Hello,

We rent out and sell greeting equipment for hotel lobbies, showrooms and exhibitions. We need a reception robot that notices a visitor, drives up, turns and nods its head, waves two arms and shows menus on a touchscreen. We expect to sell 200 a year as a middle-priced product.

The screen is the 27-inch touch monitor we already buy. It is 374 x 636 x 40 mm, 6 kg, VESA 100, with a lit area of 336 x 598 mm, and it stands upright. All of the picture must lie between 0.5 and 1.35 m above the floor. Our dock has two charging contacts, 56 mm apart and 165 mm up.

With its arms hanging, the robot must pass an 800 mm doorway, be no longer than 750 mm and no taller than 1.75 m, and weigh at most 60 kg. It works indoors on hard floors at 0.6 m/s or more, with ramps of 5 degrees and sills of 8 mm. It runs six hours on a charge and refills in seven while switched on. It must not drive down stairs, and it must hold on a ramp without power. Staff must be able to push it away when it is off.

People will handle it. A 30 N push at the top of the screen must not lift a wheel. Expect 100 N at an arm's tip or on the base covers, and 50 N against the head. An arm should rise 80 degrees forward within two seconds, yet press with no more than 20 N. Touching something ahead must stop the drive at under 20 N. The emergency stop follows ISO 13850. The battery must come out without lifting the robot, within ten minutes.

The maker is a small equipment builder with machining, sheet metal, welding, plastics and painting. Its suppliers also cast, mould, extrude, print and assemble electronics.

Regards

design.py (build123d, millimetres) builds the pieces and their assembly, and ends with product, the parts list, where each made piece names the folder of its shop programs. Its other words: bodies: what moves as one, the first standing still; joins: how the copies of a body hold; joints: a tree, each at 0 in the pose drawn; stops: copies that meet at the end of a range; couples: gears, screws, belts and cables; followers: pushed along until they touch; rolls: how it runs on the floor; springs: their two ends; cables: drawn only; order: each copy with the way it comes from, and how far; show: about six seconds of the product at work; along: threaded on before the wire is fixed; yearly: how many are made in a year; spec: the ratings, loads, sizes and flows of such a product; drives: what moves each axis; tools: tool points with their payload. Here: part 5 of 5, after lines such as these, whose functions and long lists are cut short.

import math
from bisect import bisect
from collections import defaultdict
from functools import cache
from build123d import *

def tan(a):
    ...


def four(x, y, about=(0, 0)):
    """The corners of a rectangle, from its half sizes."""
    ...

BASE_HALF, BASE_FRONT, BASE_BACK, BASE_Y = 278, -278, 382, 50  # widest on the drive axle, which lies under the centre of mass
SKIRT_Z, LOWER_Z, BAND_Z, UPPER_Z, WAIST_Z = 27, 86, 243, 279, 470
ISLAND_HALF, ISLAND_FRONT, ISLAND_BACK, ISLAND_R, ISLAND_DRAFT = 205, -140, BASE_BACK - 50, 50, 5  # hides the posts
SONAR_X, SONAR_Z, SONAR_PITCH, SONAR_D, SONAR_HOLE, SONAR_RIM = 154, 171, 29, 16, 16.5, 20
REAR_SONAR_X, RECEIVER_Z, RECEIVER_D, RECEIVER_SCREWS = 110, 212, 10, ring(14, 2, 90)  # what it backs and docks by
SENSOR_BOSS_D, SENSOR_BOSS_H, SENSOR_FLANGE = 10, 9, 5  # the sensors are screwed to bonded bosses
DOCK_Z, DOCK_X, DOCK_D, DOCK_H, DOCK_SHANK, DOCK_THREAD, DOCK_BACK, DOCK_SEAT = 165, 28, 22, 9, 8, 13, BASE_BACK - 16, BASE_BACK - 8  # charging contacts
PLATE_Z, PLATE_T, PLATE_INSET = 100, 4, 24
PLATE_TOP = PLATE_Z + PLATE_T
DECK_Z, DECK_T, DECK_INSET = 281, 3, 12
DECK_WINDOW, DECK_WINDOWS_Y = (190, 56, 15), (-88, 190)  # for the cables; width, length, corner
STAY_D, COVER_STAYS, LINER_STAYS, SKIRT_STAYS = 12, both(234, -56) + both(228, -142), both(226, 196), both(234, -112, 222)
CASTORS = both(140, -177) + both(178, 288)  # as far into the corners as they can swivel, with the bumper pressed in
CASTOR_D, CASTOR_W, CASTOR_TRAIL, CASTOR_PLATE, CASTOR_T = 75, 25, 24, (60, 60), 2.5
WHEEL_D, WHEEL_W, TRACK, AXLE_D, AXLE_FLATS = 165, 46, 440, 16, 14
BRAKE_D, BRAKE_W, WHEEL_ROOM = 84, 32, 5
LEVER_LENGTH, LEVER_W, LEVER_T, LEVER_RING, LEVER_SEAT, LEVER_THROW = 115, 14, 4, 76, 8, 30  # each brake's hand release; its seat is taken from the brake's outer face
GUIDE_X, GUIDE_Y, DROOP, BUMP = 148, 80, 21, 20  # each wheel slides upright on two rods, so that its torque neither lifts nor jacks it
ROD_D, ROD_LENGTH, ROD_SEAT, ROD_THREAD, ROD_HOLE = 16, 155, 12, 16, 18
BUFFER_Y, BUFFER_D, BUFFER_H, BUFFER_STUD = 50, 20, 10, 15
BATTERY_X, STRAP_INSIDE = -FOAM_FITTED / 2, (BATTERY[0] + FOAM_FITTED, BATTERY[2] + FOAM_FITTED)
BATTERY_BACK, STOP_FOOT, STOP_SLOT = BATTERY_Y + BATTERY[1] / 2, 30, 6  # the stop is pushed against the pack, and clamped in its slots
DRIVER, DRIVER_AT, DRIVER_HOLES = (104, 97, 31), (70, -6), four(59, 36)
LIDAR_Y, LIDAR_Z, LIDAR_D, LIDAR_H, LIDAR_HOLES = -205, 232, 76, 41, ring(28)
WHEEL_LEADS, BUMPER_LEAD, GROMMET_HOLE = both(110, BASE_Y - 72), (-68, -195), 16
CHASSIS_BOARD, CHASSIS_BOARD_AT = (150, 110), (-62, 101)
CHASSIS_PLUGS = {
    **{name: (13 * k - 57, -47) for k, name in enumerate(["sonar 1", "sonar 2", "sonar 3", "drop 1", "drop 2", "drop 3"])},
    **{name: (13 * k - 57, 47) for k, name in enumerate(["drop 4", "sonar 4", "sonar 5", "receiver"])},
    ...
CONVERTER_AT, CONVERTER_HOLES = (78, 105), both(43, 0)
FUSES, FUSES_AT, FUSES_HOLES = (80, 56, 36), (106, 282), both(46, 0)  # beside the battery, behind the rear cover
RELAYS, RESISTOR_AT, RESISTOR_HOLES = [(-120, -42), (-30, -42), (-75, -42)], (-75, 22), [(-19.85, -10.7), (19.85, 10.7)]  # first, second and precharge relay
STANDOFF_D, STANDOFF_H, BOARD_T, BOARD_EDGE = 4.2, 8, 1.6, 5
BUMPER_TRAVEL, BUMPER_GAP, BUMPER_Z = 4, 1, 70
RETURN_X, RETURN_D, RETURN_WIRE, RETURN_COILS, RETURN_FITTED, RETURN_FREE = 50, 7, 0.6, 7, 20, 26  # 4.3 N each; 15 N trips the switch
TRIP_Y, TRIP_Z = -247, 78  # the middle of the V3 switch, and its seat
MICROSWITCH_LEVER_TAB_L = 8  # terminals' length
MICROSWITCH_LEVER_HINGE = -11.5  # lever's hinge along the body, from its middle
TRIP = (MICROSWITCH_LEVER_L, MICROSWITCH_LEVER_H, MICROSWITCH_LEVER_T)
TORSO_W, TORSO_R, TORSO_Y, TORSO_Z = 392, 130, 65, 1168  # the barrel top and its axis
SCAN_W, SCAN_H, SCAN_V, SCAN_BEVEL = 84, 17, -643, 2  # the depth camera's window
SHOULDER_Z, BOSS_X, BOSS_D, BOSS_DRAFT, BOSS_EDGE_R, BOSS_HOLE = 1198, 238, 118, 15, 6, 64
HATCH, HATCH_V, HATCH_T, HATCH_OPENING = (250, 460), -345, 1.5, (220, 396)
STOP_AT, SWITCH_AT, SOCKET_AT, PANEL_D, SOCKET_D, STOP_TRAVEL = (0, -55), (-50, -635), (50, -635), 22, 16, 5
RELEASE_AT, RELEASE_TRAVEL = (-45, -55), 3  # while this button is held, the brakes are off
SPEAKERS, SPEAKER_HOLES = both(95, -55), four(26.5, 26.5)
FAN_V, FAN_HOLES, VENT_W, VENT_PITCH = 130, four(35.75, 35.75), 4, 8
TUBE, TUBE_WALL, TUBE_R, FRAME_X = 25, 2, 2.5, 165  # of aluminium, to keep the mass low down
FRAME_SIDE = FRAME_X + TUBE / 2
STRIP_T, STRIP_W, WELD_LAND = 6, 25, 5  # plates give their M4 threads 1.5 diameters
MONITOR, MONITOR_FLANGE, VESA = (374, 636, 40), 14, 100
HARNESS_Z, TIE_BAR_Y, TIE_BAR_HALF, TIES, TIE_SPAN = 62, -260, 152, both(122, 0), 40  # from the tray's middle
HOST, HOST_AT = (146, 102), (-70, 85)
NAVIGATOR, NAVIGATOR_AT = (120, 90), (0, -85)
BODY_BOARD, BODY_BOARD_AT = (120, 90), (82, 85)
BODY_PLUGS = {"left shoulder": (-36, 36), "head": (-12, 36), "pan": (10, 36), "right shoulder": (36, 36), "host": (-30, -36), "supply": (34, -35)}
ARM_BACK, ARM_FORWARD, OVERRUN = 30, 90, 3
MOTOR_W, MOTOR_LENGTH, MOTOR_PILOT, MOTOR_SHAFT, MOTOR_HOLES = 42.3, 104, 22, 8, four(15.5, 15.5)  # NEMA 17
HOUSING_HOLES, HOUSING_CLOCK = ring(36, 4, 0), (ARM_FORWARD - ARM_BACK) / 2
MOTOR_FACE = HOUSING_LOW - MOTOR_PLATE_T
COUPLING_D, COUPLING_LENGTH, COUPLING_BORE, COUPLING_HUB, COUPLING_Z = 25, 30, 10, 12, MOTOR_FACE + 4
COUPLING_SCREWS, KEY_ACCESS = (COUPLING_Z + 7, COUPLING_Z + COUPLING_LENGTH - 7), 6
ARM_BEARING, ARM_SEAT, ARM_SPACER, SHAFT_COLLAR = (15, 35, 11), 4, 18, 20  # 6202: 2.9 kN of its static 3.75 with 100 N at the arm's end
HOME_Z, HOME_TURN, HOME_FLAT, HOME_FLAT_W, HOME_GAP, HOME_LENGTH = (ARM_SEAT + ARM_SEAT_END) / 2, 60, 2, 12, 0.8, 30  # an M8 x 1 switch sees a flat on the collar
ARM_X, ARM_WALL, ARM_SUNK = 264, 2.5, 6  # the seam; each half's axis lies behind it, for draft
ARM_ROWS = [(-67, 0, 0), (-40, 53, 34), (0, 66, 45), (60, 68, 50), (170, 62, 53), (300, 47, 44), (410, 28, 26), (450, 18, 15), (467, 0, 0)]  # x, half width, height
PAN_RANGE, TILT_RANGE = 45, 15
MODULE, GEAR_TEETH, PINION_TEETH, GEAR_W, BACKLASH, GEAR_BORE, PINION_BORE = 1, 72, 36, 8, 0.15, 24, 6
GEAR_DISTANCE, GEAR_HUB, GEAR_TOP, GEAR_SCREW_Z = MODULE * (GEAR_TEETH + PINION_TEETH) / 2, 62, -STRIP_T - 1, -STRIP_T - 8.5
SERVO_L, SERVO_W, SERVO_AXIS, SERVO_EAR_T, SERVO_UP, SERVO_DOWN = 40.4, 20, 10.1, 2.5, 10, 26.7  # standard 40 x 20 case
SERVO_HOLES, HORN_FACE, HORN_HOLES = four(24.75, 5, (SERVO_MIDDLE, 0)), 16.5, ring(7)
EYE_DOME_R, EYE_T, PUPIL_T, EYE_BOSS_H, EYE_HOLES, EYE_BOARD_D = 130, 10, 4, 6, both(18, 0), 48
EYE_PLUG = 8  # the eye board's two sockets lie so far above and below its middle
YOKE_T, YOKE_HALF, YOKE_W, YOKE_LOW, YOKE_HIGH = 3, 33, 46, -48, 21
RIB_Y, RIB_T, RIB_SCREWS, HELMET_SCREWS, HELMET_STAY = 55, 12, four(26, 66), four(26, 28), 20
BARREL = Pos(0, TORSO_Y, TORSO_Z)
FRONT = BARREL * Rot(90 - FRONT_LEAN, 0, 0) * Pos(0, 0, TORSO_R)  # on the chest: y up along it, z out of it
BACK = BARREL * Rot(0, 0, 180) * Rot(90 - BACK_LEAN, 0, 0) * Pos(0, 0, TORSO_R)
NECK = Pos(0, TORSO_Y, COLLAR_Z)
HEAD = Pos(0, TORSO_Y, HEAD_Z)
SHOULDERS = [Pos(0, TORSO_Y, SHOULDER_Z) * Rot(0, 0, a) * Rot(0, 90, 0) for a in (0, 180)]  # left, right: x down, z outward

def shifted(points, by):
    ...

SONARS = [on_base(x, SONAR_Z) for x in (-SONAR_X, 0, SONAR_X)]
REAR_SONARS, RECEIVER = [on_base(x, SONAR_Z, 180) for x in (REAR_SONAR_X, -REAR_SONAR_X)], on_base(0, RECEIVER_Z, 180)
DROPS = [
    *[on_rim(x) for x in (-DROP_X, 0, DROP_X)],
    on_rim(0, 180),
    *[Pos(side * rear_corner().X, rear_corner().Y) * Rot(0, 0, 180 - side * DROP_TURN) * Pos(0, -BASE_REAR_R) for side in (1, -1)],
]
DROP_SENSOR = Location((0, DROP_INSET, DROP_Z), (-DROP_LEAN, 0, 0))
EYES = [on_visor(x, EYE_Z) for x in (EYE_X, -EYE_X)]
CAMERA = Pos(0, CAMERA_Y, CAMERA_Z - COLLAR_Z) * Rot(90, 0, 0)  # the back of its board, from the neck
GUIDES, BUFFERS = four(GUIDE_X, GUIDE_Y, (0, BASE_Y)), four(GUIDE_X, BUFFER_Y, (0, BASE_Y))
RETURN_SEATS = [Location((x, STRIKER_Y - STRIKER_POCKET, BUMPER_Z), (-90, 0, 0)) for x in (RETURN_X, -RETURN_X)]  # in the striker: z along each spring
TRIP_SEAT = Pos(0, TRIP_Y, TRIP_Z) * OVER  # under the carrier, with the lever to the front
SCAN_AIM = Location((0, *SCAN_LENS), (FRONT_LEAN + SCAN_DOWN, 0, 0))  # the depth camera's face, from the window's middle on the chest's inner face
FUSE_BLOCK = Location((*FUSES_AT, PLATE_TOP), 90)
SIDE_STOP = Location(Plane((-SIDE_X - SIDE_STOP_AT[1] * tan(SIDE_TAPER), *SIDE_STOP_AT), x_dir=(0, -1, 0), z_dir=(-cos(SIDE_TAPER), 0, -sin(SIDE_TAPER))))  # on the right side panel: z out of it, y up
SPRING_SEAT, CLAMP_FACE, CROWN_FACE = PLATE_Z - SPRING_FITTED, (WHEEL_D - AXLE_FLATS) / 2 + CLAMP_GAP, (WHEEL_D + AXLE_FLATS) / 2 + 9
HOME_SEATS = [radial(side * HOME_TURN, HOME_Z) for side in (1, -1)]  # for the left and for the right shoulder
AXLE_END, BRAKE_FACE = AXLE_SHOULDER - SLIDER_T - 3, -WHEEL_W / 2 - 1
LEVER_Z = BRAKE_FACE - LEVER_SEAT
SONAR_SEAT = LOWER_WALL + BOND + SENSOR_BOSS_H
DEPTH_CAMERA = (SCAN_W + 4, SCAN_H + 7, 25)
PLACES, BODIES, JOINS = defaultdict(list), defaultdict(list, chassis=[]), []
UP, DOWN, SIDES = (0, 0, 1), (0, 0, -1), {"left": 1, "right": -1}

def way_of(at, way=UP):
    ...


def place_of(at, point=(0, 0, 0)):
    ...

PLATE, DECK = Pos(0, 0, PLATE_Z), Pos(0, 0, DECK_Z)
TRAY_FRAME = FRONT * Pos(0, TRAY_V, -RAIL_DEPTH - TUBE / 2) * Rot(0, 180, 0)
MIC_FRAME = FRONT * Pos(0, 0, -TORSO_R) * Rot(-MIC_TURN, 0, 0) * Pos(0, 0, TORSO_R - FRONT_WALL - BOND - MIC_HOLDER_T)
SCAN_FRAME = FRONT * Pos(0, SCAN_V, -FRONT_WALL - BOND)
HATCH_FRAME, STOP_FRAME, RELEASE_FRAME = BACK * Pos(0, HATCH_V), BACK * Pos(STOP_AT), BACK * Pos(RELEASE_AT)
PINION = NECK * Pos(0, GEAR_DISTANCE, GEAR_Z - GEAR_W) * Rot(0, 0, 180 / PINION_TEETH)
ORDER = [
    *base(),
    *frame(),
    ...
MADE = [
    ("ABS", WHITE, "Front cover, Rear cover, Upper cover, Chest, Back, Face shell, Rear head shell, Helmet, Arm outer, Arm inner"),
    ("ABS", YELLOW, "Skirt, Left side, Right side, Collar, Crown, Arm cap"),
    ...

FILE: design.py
STANDARDS = {"Screw": "ISO4762", "Button screw": "ISO7380", "Set screw": "ISO4026", "Tapping screw": "TAPPING", "Nut": "ISO4032", "Lock nut": "ISO10511", "Clinch nut": "CLINCH", "Washer": "ISO7089"}
PITCHES = {3: 0.5, 4: 0.7, 5: 0.8, 6: 1, 8: 1.25, SOCKET_D: 1, PANEL_D: 1.5}
CASTOR_UNIT = "swivel castor with 75 x 25 polyurethane wheel, plate 60 x 60, 100 high, 60 kg"
HUB_MOTOR = "brushless hub motor 6.5 inch, 24 V 150 W, 5 N m, with encoder and spring-applied brake 4.5 N m, 24 V 12 W, with latching hand release"
ARM_MOTOR = "closed-loop stepper motor NEMA 17 with encoder and CAN driver, torque limit for each direction set while running, 24 V 2 A, planetary gearbox 19:1, 4 N m"
HOME_SWITCH = "inductive proximity switch M8 x 1, 30 long, 1.5 mm, 24 V, NPN"
SERVO = "bus servo 12 V 2.5 A, 40 x 20 case, steel gears, magnetic encoder, 1.6 N m rated, 4.9 N m stall"
STOP_BUTTON = "emergency stop button 22 mm, 40 mm head, twist release, 2 NC"
MAIN_SWITCH = "latching push switch 22 mm, 24 V 10 A"
RELEASE_BUTTON = "momentary push button 22 mm, flush, 2 NO, 24 V 5 A"
BUMPER_SWITCH = "lever microswitch V3, lever 26 mm, 5 A 250 V"
SOCKET = "charging socket 16 mm, keyed, 3 pins, 7 A"


def thread(d, z0, z1, points=((0, 0),), male=False, fine=None):
    return [{"male": male, "d": d, "pitch": fine or PITCHES[d], "from": [x, y, z0], "to": [x, y, z1]} for x, y in points]


def bought(name, material, finish, grams, threads=()):
    return {"bought": name, "material": material, "finish": finish, "grams": grams, **({"threads": threads} if threads else {})}


PIECES = {
    **{name: {"folder": name.lower().replace(" ", "_"), "material": material, "finish": finish} for material, finish, names in MADE for name in names.split(", ")},
    **{name: {"bought": f"{STANDARDS[kind]} {size}"} for name in PLACES for kind, _, size in [name.rpartition(" ")] if kind in STANDARDS},
    "Standoff": {"bought": "STANDOFF M3x8"},
    "Arm stop pin": bought("hardened dowel pin 6 m6 x 16, steel, ISO 8734", "hardened steel, 60 HRC", "ground steel", 3.55),
    "Neck stop pin": bought("hardened dowel pin 4 m6 x 16, steel, ISO 8734", "hardened steel, 60 HRC", "ground steel", 1.58),
    "Shoulder outer ring": {"bought": "BEARING 6202"},
    "Shoulder inner ring": {"bought": "BEARING 6202"},
    "Neck outer ring": {"bought": "BEARING 6805"},
    "Neck inner ring": {"bought": "BEARING 6805"},
    "Tilt outer ring": bought("flanged ball bearing F688ZZ, 8 x 16 x 5", "bearing steel", "steel", 3),
    "Tilt inner ring": bought("flanged ball bearing F688ZZ, 8 x 16 x 5", "bearing steel", "steel", 1.4),
    "Circlip": {**bought("bore circlip DIN 472 35 x 1.5, groove 37 x 1.6", "spring steel", "blackened steel", 3.28), "flexible": True},
    "Guide bush": bought("linear ball bush 16 x 28 x 70, long, with square flange and seals, 1230 N", "bearing steel", "steel", 175),
    "Guide rod": bought("hardened and ground linear shaft 16 g6 x 155, tapped M8 at both ends", "hardened steel, 60 HRC", "ground steel", 234, thread(8, 0, ROD_THREAD) + thread(8, ROD_LENGTH, ROD_LENGTH - ROD_THREAD)),
    "Droop ring": bought("rubber washer 17 x 24 x 3", "rubber", "black rubber", 0.8),
    "Large washer M4": bought("large or penny washer M4, 15 x 1.5, zinc steel", "zinc steel", "zinc steel", 1.91),
    "Large washer M5": bought("large or penny washer M5, 20 x 1.2, zinc steel", "zinc steel", "zinc steel", 2.75),
    "Large washer M8": bought("large or penny washer M8, 24 x 2, zinc steel", "zinc steel", "zinc steel", 6.2),
    "Thumb screw": bought("knurled thumb screw M4 x 8, with collar, head 16 x 9.5", "zinc steel", "zinc steel", 8, thread(4, 0, -8, male=True)),
    "Coupling": bought("jaw coupling 25 x 30 for set screws, bores 8 and 10, 5 N m rated, 10 N m peak", "aluminium", "aluminium", 30, [{"male": False, "d": 5, "pitch": PITCHES[5], "from": [COUPLING_D / 2, 0, z], "to": [COUPLING_BORE / 2, 0, z]} for z in COUPLING_SCREWS]),
    "Home switch": bought(HOME_SWITCH, "brass", "nickel", 9, thread(8, 0, HOME_LENGTH, male=True, fine=1)),
    "Home switch nut": bought(HOME_SWITCH, "brass", "nickel", 3, thread(8, 0, 4, fine=1)),
    "Cable bush": bought("ribbed nylon cable bush, 12 bore, for a 14 hole", "PA6", "black plastic", 1),
    "Grommet": bought("rubber grommet, 10 bore, for a 16 hole in 4 mm plate", "rubber", "black rubber", 1.4),
    "Crown grommet": bought("rubber grommet, 8 bore, for a 12 hole in 2.5 mm sheet", "rubber", "black rubber", 0.7),
    "Edge strip": bought("rubber edge channel for 3 mm sheet, 470 long", "rubber", "black rubber", 11),
    "Cable tie": bought("nylon tie for a flat harness, 4.8 wide", "PA6", "black plastic", 1.1),
    "Tilt screw": bought("shoulder screw 8 x 20, M6, ISO 7379, 12.9", "alloy steel 12.9", "blackened steel", 15, thread(6, 0, -11, male=True)),
    "Helmet stay": bought("brass pillar M4, male and female, 20 long", "brass", "brass", 7, thread(4, 0, -8, male=True) + thread(4, HELMET_STAY, HELMET_STAY - 9)),
    "Buffer": bought("rubber foot with stud 20 x 10, M6 x 15, 17 kg", "rubber", "black rubber", 9, thread(6, 0, BUFFER_STUD, male=True)),
    "Ring terminal": bought("insulated ring terminal for an M5 stud, 2.5 mm2", "copper", "blue plastic", 1.2),
    "Castor plate": bought(CASTOR_UNIT, "zinc steel", "zinc steel", 115),
    "Castor fork": bought(CASTOR_UNIT, "zinc steel", "zinc steel", 165),
    "Castor wheel": bought(CASTOR_UNIT, "rubber", "grey plastic", 87),
    "Hub motor axle": bought(HUB_MOTOR, "steel", "steel", 1300),
    "Wheel brake": bought(HUB_MOTOR, "steel", "black paint", 750),
    "Brake lever": bought(HUB_MOTOR, "steel", "red paint", 75),
    "Hub motor rotor": bought(HUB_MOTOR, "aluminium", "black paint", 1200),
    "Tyre": bought(HUB_MOTOR, "rubber", "black rubber", 400),
    "Shoulder motor": bought(ARM_MOTOR, "steel", "black paint", 635, thread(3, 0, -8, MOTOR_HOLES)),
    "Shoulder motor shaft": bought(ARM_MOTOR, "steel", "steel", 9),
    "Servo": bought(SERVO, "aluminium", "black paint", 66),
    "Servo horn": bought(SERVO, "aluminium", "aluminium", 4, thread(3, HORN_FACE, HORN_FACE - 3, HORN_HOLES)),
    "Battery": bought("lithium-ion battery pack 24 V 22.5 Ah, with 30 A protection board and thermistor", "ABS", "blue plastic", 4300),
    "Wheel driver": bought("two-channel hub motor driver, 24 V, 15 A a channel, RS485", "aluminium", "black paint", 420),
    "Converter": bought("DC-DC converter 24 V to 12 V 10 A, short-circuit proof", "aluminium", "aluminium", 290),
    "Fuse block": bought("blade fuse block with earth bar, 30 A main fuse and five branches", "PA6", "black plastic", 160),
    "Drive relay": bought("relay with one make contact, 24 V coil, 40 A", "PA6", "black plastic", 35),
    "Precharge resistor": bought("aluminium-clad resistor 22 ohm 50 W", "aluminium", "gold", 35),
    "Lidar": bought("360 degree lidar, 25 m, 5 V 0.5 A, USB", "ABS", "black plastic", 185, thread(3, 0, 7, LIDAR_HOLES)),
    "Sonar": bought("ultrasonic range sensor, 40 kHz, two 16 mm transducers, 5 V", "aluminium", "black paint", 12),
    "Drop sensor": bought("infrared time-of-flight distance sensor, 2 to 80 cm, 100 Hz, 5 V", "ABS", "black plastic", 4),
    "Dock receiver": bought("infrared receiver for a dock's coded beams, 38 kHz, 5 V", "ABS", "black plastic", 5),
    "Monitor": bought("open-frame capacitive touch monitor, 27 inch, 1920 x 1080, 12 V 30 W, VESA 100", "steel", "#1428b4 plastic", 6000, thread(4, -MONITOR[2], 10 - MONITOR[2], four(VESA / 2, VESA / 2))),
    "Host": bought("Android single-board computer, 1.8 GHz, with wireless and audio amplifier, 12 V 10 W", "FR4", "green plastic", 190),
    "Navigator": bought("navigation computer with inertial sensor, 12 V 6 W", "FR4", "green plastic", 150),
    "Depth camera": bought("stereo depth camera, 0.2 to 4 m, 87 x 58 degrees, USB, 5 V 2.5 W", "aluminium", "black plastic", 75),
    "Microphones": bought("four-microphone array board, USB, 5 V", "FR4", "black plastic", 12),
    "Camera": bought("camera module 2 MP with M12 lens, USB, 5 V", "FR4", "black plastic", 16),
    "Speaker": bought("loudspeaker, 66 mm square frame, 4 ohm 5 W", "steel", "black paint", 138),
    "Fan": bought("fan 80 mm, 25 thick, 12 V 2 W", "PBT-GF30", "black plastic", 74),
    "Stop button": bought(STOP_BUTTON, "PA6", "yellow plastic", 14, thread(PANEL_D, -0.5, -13, male=True)),
    "Stop button head": bought(STOP_BUTTON, "PA6", "red plastic", 14),
    "Stop button nut": bought(STOP_BUTTON, "PA6", "grey plastic", 4, thread(PANEL_D, -2, -8)),
    "Stop contacts": bought(STOP_BUTTON, "PA6", "grey plastic", 28),
    "Main switch": bought(MAIN_SWITCH, "stainless steel", "stainless steel", 28, thread(PANEL_D, 0, -16, male=True)),
    "Main switch nut": bought(MAIN_SWITCH, "stainless steel", "stainless steel", 4, thread(PANEL_D, 0, 3)),
    "Release button": bought(RELEASE_BUTTON, "stainless steel", "stainless steel", 24, thread(PANEL_D, 0, -16, male=True)),
    "Release button head": bought(RELEASE_BUTTON, "stainless steel", "stainless steel", 4),
    "Release button nut": bought(RELEASE_BUTTON, "stainless steel", "stainless steel", 4, thread(PANEL_D, 0, 3)),
    "Bumper switch": bought(BUMPER_SWITCH, "PBT-GF30", "black plastic", 6),
    "Bumper switch lever": bought(BUMPER_SWITCH, "stainless steel", "stainless steel", 0.6),
    "Charge socket": bought(SOCKET, "zinc", "nickel", 9, thread(SOCKET_D, 0, -16, male=True)),
    "Charge socket nut": bought(SOCKET, "zinc", "nickel", 2, thread(SOCKET_D, 0, 3)),
}


def hinge(name, on, at, axis, span=None, moves=None, **more):
    return {"name": name, "type": "hinge", "on": on, "moves": moves or name, "at": list(at), "axis": list(axis), **({"range": list(span)} if span else {}), **more}


def drive(joint, fixed, moving, rated, peak, speed, brake=False):
    return {"joint": joint, "by": [fixed, moving], "rated": rated, "peak": peak, "speed": speed, "brake": brake}


PAIRS = list(enumerate(SIDES.items(), 1))
ACROSS, FORWARD_ROLL, NECK_RATIO = (-1, 0, 0), (1, 0, 0), GEAR_TEETH / PINION_TEETH
JOINTS = [
    *[hinge(f"{name} shoulder", "chassis", (side * ARM_X, TORSO_Y, SHOULDER_Z), ACROSS, (-ARM_BACK, ARM_FORWARD), f"{name} arm") for name, side in SIDES.items()],
    hinge("head pan", "chassis", place_of(NECK), UP, (-PAN_RANGE, PAN_RANGE), "neck"),
    hinge("neck pinion", "chassis", place_of(PINION), UP),
    hinge("head tilt", "neck", place_of(HEAD), (1, 0, 0), (-TILT_RANGE, TILT_RANGE), "head"),
    # The wheels rise over a sill of 20, and reach the floor at the foot of a ramp of 10 degrees.
    *[{"name": f"{name} slider", "type": "slide", "on": "chassis", "moves": f"{name} slider", "at": [side * GUIDE_X, BASE_Y, PLATE_TOP], "axis": list(UP), "range": [-DROOP, BUMP]} for name, side in SIDES.items()],
    *[hinge(f"{name} wheel", f"{name} slider", (side * TRACK / 2, BASE_Y, WHEEL_D / 2), FORWARD_ROLL) for name, side in SIDES.items()],
    *[hinge(f"{name} brake lever", f"{name} slider", (side * (TRACK / 2 + LEVER_Z), BASE_Y, WHEEL_D / 2), ACROSS, (0, LEVER_THROW), holds_by=[f"Wheel brake-{k}", f"Brake lever-{k}"]) for k, (name, side) in PAIRS],
    {"name": "bumper", "type": "slide", "on": "chassis", "moves": "bumper", "at": [*SKIRT_STAYS[0], SKIRT_Z], "axis": [0, 1, 0], "range": [0, BUMPER_TRAVEL]},
    hinge("bumper lever", "chassis", place_of(TRIP_SEAT, (MICROSWITCH_LEVER_HINGE, TRIP[1] / 2 + 0.25, TRIP[2] / 2)), UP, (0, 8), holds_by=["Bumper switch-1", "Bumper switch lever-1"]),
    {"name": "release button", "type": "slide", "on": "chassis", "moves": "release button", "at": place_of(RELEASE_FRAME), "axis": way_of(BACK, DOWN), "range": [0, RELEASE_TRAVEL], "holds_by": ["Release button-1", "Release button head-1"]},
    {"name": "stop button", "type": "slide", "on": "chassis", "moves": "stop button", "at": place_of(STOP_FRAME), "axis": way_of(BACK, DOWN), "range": [0, STOP_TRAVEL], "holds_by": ["Stop button-2", "Stop button head-2"]},
    {"name": "side stop button", "type": "slide", "on": "chassis", "moves": "side stop button", "at": place_of(BARREL * SIDE_STOP), "axis": way_of(BARREL * SIDE_STOP, DOWN), "range": [0, STOP_TRAVEL], "holds_by": ["Stop button-1", "Stop button head-1"]},
    *[hinge(f"castor fork {k}", "chassis", (x, y, PLATE_Z), UP) for k, (x, y) in enumerate(CASTORS, 1)],
    *[hinge(f"castor wheel {k}", f"castor fork {k}", (x, y + CASTOR_TRAIL, CASTOR_D / 2), FORWARD_ROLL) for k, (x, y) in enumerate(CASTORS, 1)],
]


def lead(d, *way, bodies=()):
    """A cable along straight runs with rounded corners. Bodies: what its last corners move with, its end last."""
    way, owners = [Vector(q) for q in way], ["chassis"] * (len(way) - len(bodies)) + list(bodies)
    runs = [b - a for a, b in zip(way, way[1:])]
    room = [run.length * (0.95 if k in (0, len(runs) - 1) else 0.48) for k, run in enumerate(runs)]
    through = [(owners[0], way[0], runs[0])]
    for k, (before, after) in enumerate(zip(runs, runs[1:]), 1):
        cut = min(5 * d * max(tan(before.get_angle(after) / 2), 0.5), room[k - 1], room[k])
        through += [(owners[k], way[k] - before.normalized() * cut, before), (owners[k], way[k] + after.normalized() * cut, after)]
    through.append((owners[-1], way[-1], runs[-1]))
    return {"d": d, "finish": "black rubber", "through": [[body, [round(v, 2) for v in at], [round(v, 4) for v in run.normalized()]] for body, at, run in through]}


def on(frame, *points):
    return [place_of(frame, q) for q in points]


def chassis_plug(name, rise=50):
    """Down into a socket of the chassis board."""
    x, y = shifted([CHASSIS_PLUGS[name]], CHASSIS_BOARD_AT)[0]
    return on(DECK, (x, y, STANDOFF_H + rise), (x, y, STANDOFF_H + BOARD_T))


def tray_plug(board, x, y, z=0):
    """Forward into a socket of a board on the tray."""
    x, y = shifted([(x, y)], board)[0]
    return on(TRAY_FRAME, (x, y, HARNESS_Z), (x, y, STANDOFF_H + BOARD_T + z))


def body_plug(name):
    return tray_plug(BODY_BOARD_AT, *BODY_PLUGS[name])


def socket(board, size, k):
    return tray_plug(board, 21 * (k - 2), 9 - size[1] / 2, 14)


def header(k):
    return tray_plug(HOST_AT, 16 * (k - 3), HOST[1] / 2 - 8)


def riser(x, to):
    """Up over the tie bar: 12 V on the left; data and the body board's supply on the right."""
    return on(TRAY_FRAME, (-x, -340, HARNESS_Z), (-x, to, HARNESS_Z))


def through_deck(x, window, low=215, high=345):
    return [(x, DECK_WINDOWS_Y[window], z) for z in (low, high)]


def converter(k):
    return on(DECK * Pos(CONVERTER_AT), (18.5 * (k - 2), -25, DECK_T + 32), (18.5 * (k - 2), -25, 100))


def fuses(x, y, rise):
    return on(FUSE_BLOCK, (x, y, FUSES[2]), (x, y, rise))


def driver(x, y, rise):
    """Down into a terminal of the wheel driver."""
    return on(DECK * Pos(DRIVER_AT), (x, y, rise), (x, y, DECK_T + DRIVER[2]))


def behind_back(at, depth):
    return on(BACK, (*at, -depth), (*at, -depth - 40))


def relay(k, x, y, rise):
    return on(DECK * Pos(RELAYS[k]), (x, 22 + y, DECK_T + 42), (x, 22 + y, rise))


def wheel_leads(k, name, side):
    """The motor's and the brake's; each has a level run that takes up the wheel's travel."""
    (x, y), brake_x, moved = WHEEL_LEADS[k], side * (TRACK / 2 + BRAKE_FACE - BRAKE_W + LEVER_SEAT), [f"{name} slider"] * 2
    motor = [*driver(side * 21, -38, 70)[::-1], *through_deck(side * 75, 0, 225, 351)[::-1], (x, y, 170), (x, y, 66), (x, BASE_Y, WHEEL_D / 2), (side * (TRACK / 2 + AXLE_END), BASE_Y, WHEEL_D / 2)]
    brake = [*chassis_plug(f"{name} brake", 70)[::-1], *through_deck(side * 15 - 5, 0, 232, 359)[::-1], (side * 90, BASE_Y, 232), (brake_x, BASE_Y, 200), (brake_x, BASE_Y, (WHEEL_D + BRAKE_D) / 2)]
    return [lead(5.5, *motor, bodies=moved), lead(3, *brake, bodies=moved)]


def rear_loop(x, z, plug):
    """From the rear cover, with the slack to set it aside; each of these leads unplugs there."""
    down, up = ISLAND_BACK, ISLAND_BACK - 30
    return [(x, down, z), (x, down, 135), (x, up, 135), (x, up, 255), *through_deck(x, 1, 255), *chassis_plug(plug)]


def home_lead(name, side):
    seat = SHOULDERS[side < 0] * Pos(0, 0, FRAME_SIDE) * Rot(0, 0, -side * HOUSING_CLOCK) * HOME_SEATS[side < 0]
    return lead(3, *on(seat, (0, 0, SHAFT_COLLAR / 2 + HOME_GAP + HOME_LENGTH), (0, 0, 64), (140, 0, 64)), *body_plug(f"{name} shoulder"))


def up_the_neck(x, y):
    return [*body_plug("head")[::-1], *on(NECK, (x, y, -130), (x, y, -40))]


EYE_BACK = -EYE_T - EYE_BOSS_H - BOARD_T

# Supply rails
#   Battery, 24 V, 30 A main fuse: the pack feeds the fuse block. Dock contacts and charging socket reach it, 6 A, through a diode each on the chassis board and a 10 A branch:
#     with the robot on, which takes 2.4 A at the dock, it is full in 6.3 h.
#     The charger's plug bridges the socket's third pin to minus. That holds the first relay open and the brakes on, whatever the controller does, and tells it so.
#   Switched 24 V, 10 A branch through the main switch: chassis board (its own fuse, 3 A) and converter.
#   Drive 24 V, 25 A branch through two relays in series: wheel driver (2 x 12 A peak, 4 mm2) and body board (2.5 mm2; its own fuse, 7 A).
#     A third relay and the resistor lie in series across the second, and charge this rail with 1.3 A at most; then the second closes and the third opens.
#     The chassis board reads the rail and both rows of stop contacts, tries each relay alone at every start and after every stop, and keeps the brakes on if one has welded.
#   12 V, 10 A, from the converter: monitor 2.5 A, host 1 A, navigator with lidar and depth camera 1 A, fan 0.2 A.
#   12 V, 5 A, from the body board's step-down converter: both servos. 5 V, 1 A, on each of the two boards: controller, sensors, eyes.
# Drives and inputs
#   Wheels: phases, Hall sensors and encoder in one cable each, to the wheel driver; RS485 from the chassis board.
#     While the release button is held, its two poles put them on the pack through a 2 A fuse: with the robot off, the stop pressed or the controller dead, it can be pushed.
#     If the pack is dead too, each brake has a lever, behind the rear cover.
#   Shoulders: 24 V 2 A and CAN, which also sets the torque limits, in one cable each from the body board to the driver and encoder on the motor.
#     The home switch, on the same plug, gives the zero where the arm hangs, and tells on which side of it the arm stands.
#   Head pan and tilt: 12 V 2.5 A and serial bus from the body board; the tilt servo's and the eyes' cables run through the hollow neck shaft.
#   Stop buttons, in series on the chassis board: their first contacts feed the first relay's coil; their second feed the coils of the second and third relay, and the brakes, through a diode each. So any one contact cuts all six drives.
#   Bumper: the switch's normally closed contact goes to the chassis board, which stops the wheels and allows only backing off.
#   Five sonars, six drop sensors and the dock receiver go to the chassis board; lidar and depth camera to the navigator; camera, microphones, speakers and touch to the host.
# Plugs: 5 V and data are JST PH, 12 V and 24 V are XH or larger; plugs that fit one another have the same volts on the same pins.
CABLES = [
    lead(7, (BATTERY_X, BATTERY_BACK - 20, 201), (BATTERY_X, BATTERY_BACK - 20, 240), *fuses(-28, 12, 136)[::-1]),
    lead(7, *fuses(10, 18, 90), *through_deck(78, 1, 240, 390), *relay(0, -8, -8, 109)[::-1]),
    lead(6, *relay(0, 8, -8, 75), *relay(1, -8, -8, 75)[::-1]),
    lead(3, *relay(0, 8, 8, 62), *relay(2, -8, -8, 62)[::-1]),
    *[lead(3, *on(DECK * Pos(RESISTOR_AT), (side * 24.5, 0, 11), (side * 42, 0, 11), (side * 42, 0, 66)), *relay(k, 8, 8, 66)[::-1]) for k, side in ((2, -1), (1, 1))],
    lead(7, *relay(1, 8, -8, 85), *driver(-42, -22, 85)),
    lead(7, *relay(1, 8, 8, 110), *riser(-110, -30), *body_plug("supply")),
    *[lead(3, *relay(k, -8, 8, 70), *chassis_plug("relays", 62)) for k in range(len(RELAYS))],
    lead(5, *fuses(24, 4, 80), *through_deck(64, 1, 240, 420), *behind_back(SWITCH_AT, 34)[::-1]),
    lead(5, *on(BACK, (SWITCH_AT[0], SWITCH_AT[1] - 9.5, -28), (SWITCH_AT[0], SWITCH_AT[1] - 90, -28)), *on(DECK * Pos(CONVERTER_AT), (0, 25, 90), (0, 25, DECK_T + 32))),
    lead(4, *on(DECK * Pos(CONVERTER_AT), (-18.5, 25, DECK_T + 32), (-18.5, 25, 68)), *chassis_plug("supply", 60)),
    lead(4, *fuses(30, 20, 100), *through_deck(40, 1, 240), *chassis_plug("charge", 60)),
    lead(4, *behind_back(SOCKET_AT, 16), *chassis_plug("socket", 110)),
    *[lead(4, (x, DOCK_BACK - 3.5, DOCK_Z + 20.5), (x, DOCK_BACK - 3.5, 225), *rear_loop(x, 225, "dock")) for x in (DOCK_X, -DOCK_X)],
    lead(4, *behind_back(STOP_AT, 47), *on(BACK, (125, -150, -87), (125, -680, -60)), *chassis_plug("stop", 90)),
    lead(4, *behind_back(RELEASE_AT, 34), *on(BACK, (115, -165, -87), (115, -680, -70)), *chassis_plug("release", 90)),
    lead(4, *on(BARREL * SIDE_STOP, (0, 0, -47), (0, 0, -72)), (-149, 140, 620), (-149, 140, 370), *chassis_plug("side stop", 70)),
    lead(3, *on(TRIP_SEAT, (-9, -TRIP[1] / 2 - MICROSWITCH_LEVER_TAB_L, TRIP[2] / 2), (-9, -42, TRIP[2] / 2)), (*BUMPER_LEAD, TRIP_Z - TRIP[2] / 2), (*BUMPER_LEAD, 215), *through_deck(-65, 0), *chassis_plug("bumper", 64)),
    lead(3, *driver(-42, 30, 64)[::-1], *chassis_plug("driver", 56)),
    *[cable for k, (name, side) in enumerate(SIDES.items()) for cable in wheel_leads(k, name, side)],
    *[lead(3, *on(at * DROP_SENSOR, (0, 0, 0), (0, 0, 50)), *chassis_plug(f"drop {k}")) for k, at in enumerate(DROPS[:4], 1)],
    *[lead(3, *on(at * DROP_SENSOR, (0, 0, 0), (0, 0, 50)), via, *chassis_plug(f"drop {k}", 35)) for k, at, via in zip((5, 6), DROPS[4:], ((20, 215, 325), (-132, 235, 325)))],
    *[lead(3, *on(at, (0, 12, -SONAR_SEAT - SENSOR_FLANGE), (0, 12, -90)), (26 * (k - 1), -150, 215), *through_deck(26 * (k - 1) - 40, 0), *chassis_plug(f"sonar {k + 1}")) for k, at in enumerate(SONARS)],
    *[lead(3, *on(at, (0, 12, -SONAR_SEAT - SENSOR_FLANGE), (0, 12, -38)), *rear_loop(x, SONAR_Z + 12, f"sonar {k}")) for k, at, x in zip((4, 5), REAR_SONARS, (-52, 52))],
    lead(3, *on(RECEIVER, (0, 0, -SONAR_SEAT - SENSOR_FLANGE)), *rear_loop(0, RECEIVER_Z, "receiver")),
    lead(4, (0, LIDAR_Y, LIDAR_Z), (0, LIDAR_Y, 208), (0, -150, 208), *through_deck(-84, 0, 225), (-140, -60, 420), *riser(-135, -180), *socket(NAVIGATOR_AT, NAVIGATOR, 3)),
    lead(4, *chassis_plug("navigator", 100)[::-1], *riser(-125, -190), *socket(NAVIGATOR_AT, NAVIGATOR, 2)),
    lead(5, *converter(4), *riser(135, -110), *on(TRAY_FRAME, (-100, -110, 62), (-100, -110, -TUBE - STRIP_T))),
    lead(4, *converter(3), *riser(125, 0), *socket(HOST_AT, HOST, 0)),
    lead(4, *converter(2), *riser(115, -180), *socket(NAVIGATOR_AT, NAVIGATOR, 0)),
    lead(3, *converter(1), *on(BACK, (-125, -660, -60), (-125, HATCH_V + FAN_V, -60), (-70, HATCH_V + FAN_V, -12), (-40, HATCH_V + FAN_V, -12))),
    lead(5, *socket(HOST_AT, HOST, 1)[::-1], *on(TRAY_FRAME, (-110, -60, 62), (-110, -60, -TUBE - STRIP_T))),
    lead(4, *socket(HOST_AT, HOST, 2)[::-1], *socket(NAVIGATOR_AT, NAVIGATOR, 1)),
    lead(4, *socket(HOST_AT, HOST, 3)[::-1], *body_plug("host")),
    lead(4, *on(SCAN_FRAME * SCAN_AIM, (0, 0, -DEPTH_CAMERA[2]), (0, 0, -50)), *on(FRONT, (0, SCAN_V, -110), (0, SCAN_V, -152)), *on(TRAY_FRAME, (42, -200, 72)), *socket(NAVIGATOR_AT, NAVIGATOR, 4)),
    lead(3, *on(NECK * CAMERA, (0, 0, 0), (0, 0, -18), (62, 0, -18), (62, -130, -18)), *header(3)),
    lead(3, *on(MIC_FRAME, (0, 0, -5), (0, 0, -70)), (20, 25, 1100), *header(5)),
    *[lead(3, *behind_back(at, 36), *header(k)) for at, k in zip(SPEAKERS, (6, 1))],
    *[lead(5, *body_plug(f"{name} shoulder")[::-1], (side * 20, 40, 1100), *[(side * x, TORSO_Y, SHOULDER_Z - 12) for x in (20, FRAME_SIDE + MOTOR_FACE - MOTOR_LENGTH)]) for name, side in SIDES.items()],

    *[home_lead(name, side) for name, side in SIDES.items()],
    lead(3, *body_plug("pan")[::-1], *on(NECK, (-60, GEAR_DISTANCE, -130), (-60, GEAR_DISTANCE, 15), (SERVO_AXIS - SERVO_L, GEAR_DISTANCE, 15))),
    lead(3, *up_the_neck(-3, 1), *on(HEAD, (-3, 1, -70), (-5, 1, -20), (YOKE_HALF - SERVO_DOWN, 1, -20)), bodies=["neck"] * 3),
    lead(3, *up_the_neck(0, -3), *on(HEAD, (0, -3, -70), (0, -3, -40), (-12, -8, 0), (-12, -36, 36)), *on(HEAD * EYES[1], (0, EYE_PLUG, EYE_BACK - 30), (0, EYE_PLUG, EYE_BACK)), bodies=["neck"] * 3 + ["head"] * 3),
    lead(3, *on(HEAD * EYES[1], (0, -EYE_PLUG, EYE_BACK), (0, -EYE_PLUG, EYE_BACK - 22)), *on(HEAD * EYES[0], (0, -EYE_PLUG, EYE_BACK - 22), (0, -EYE_PLUG, EYE_BACK)), bodies=["head"] * 4),
]

product = {
    "name": "Reception robot",
    "yearly": 200,
    "pieces": PIECES,
    "bodies": dict(BODIES),
    "joins": JOINS,
    "joints": JOINTS,
    "drives": [
        *[drive(f"{name} wheel", f"Hub motor axle-{k}", f"Hub motor rotor-{k}", 5, 12, 486, brake=True) for k, (name, _) in PAIRS],
        *[drive(f"{name} shoulder", f"Shoulder motor-{k}", f"Shoulder motor shaft-{k}", 4, 6, 60) for k, (name, _) in PAIRS],
        drive("head pan", "Servo-1", "Servo horn-1", 2.8, 8.8, 60),
        drive("head tilt", "Servo-2", "Servo horn-2", 1.6, 4.9, 40),
    ],
    "couples": [{"follows": "neck pinion", "drive": "head pan", "ratio": -NECK_RATIO, "between": ["Neck pinion-1", "Neck gear-1"]}],
    "followers": [{"joint": "bumper lever", "between": ["Bumper switch lever-1", "Striker-1"], "toward": -1}],
    "stops": [
        *[
            {"joint": f"{name} slider", "at": at, "between": pair}
            for k, (name, _) in PAIRS
            for at, pair in ((BUMP, [f"Wheel slider-{k}", f"Buffer-{2 * k}"]), (-DROOP, [f"Large washer M8-{2 * k}", f"Droop ring-{2 * k}"]))
        ],
        *[{"joint": "bumper", "at": at, "between": ["Skirt-1", "Skirt stay-1"]} for at in (0, BUMPER_TRAVEL)],
    ],
    "springs": [
        *[{"copy": f"Wheel spring-{k}", "from": [f"{'left' if x > 0 else 'right'} slider", [x, y, SPRING_SEAT]], "to": ["chassis", [x, y, PLATE_Z]]} for k, (x, y) in enumerate(GUIDES, 1)],
        *[{"copy": f"Bumper spring-{k}", "from": ["bumper", place_of(at)], "to": ["chassis", place_of(at, (0, 0, RETURN_FITTED))]} for k, at in enumerate(RETURN_SEATS, 1)],
    ],
    "rolls": {"along": [0, -1, 0], "wheels": [*[[f"{name} wheel", f"Tyre-{k}"] for k, (name, _) in PAIRS], *[[f"castor wheel {k}", f"Castor wheel-{k}"] for k in range(1, 5)]]},
    "tools": [{"on": f"Arm outer-{k}", "at": [side * ARM_X, TORSO_Y, SHOULDER_Z - ARM_ROWS[-1][0]], "payload_kg": 0} for k, (_, side) in PAIRS],
    "cables": CABLES,
    "order": ORDER,
    "show": [
        {"light": True, "seconds": 0.3},
        {"move": {"roll": 400}, "seconds": 1.3},
        {"move": {"head pan": 30, "head tilt": -10, "left shoulder": 80}, "seconds": 1.4},
        {"move": {"head pan": -30, "head tilt": 12, "left shoulder": 10, "right shoulder": 80}, "seconds": 1.4},
        {"move": {"head pan": 0, "head tilt": 0, "left shoulder": 0, "right shoulder": 0}, "seconds": 1.4},
    ],
    "spec": {"grams": 50000, "volts": 24, "watts": 72, "run_hours": 6},
}
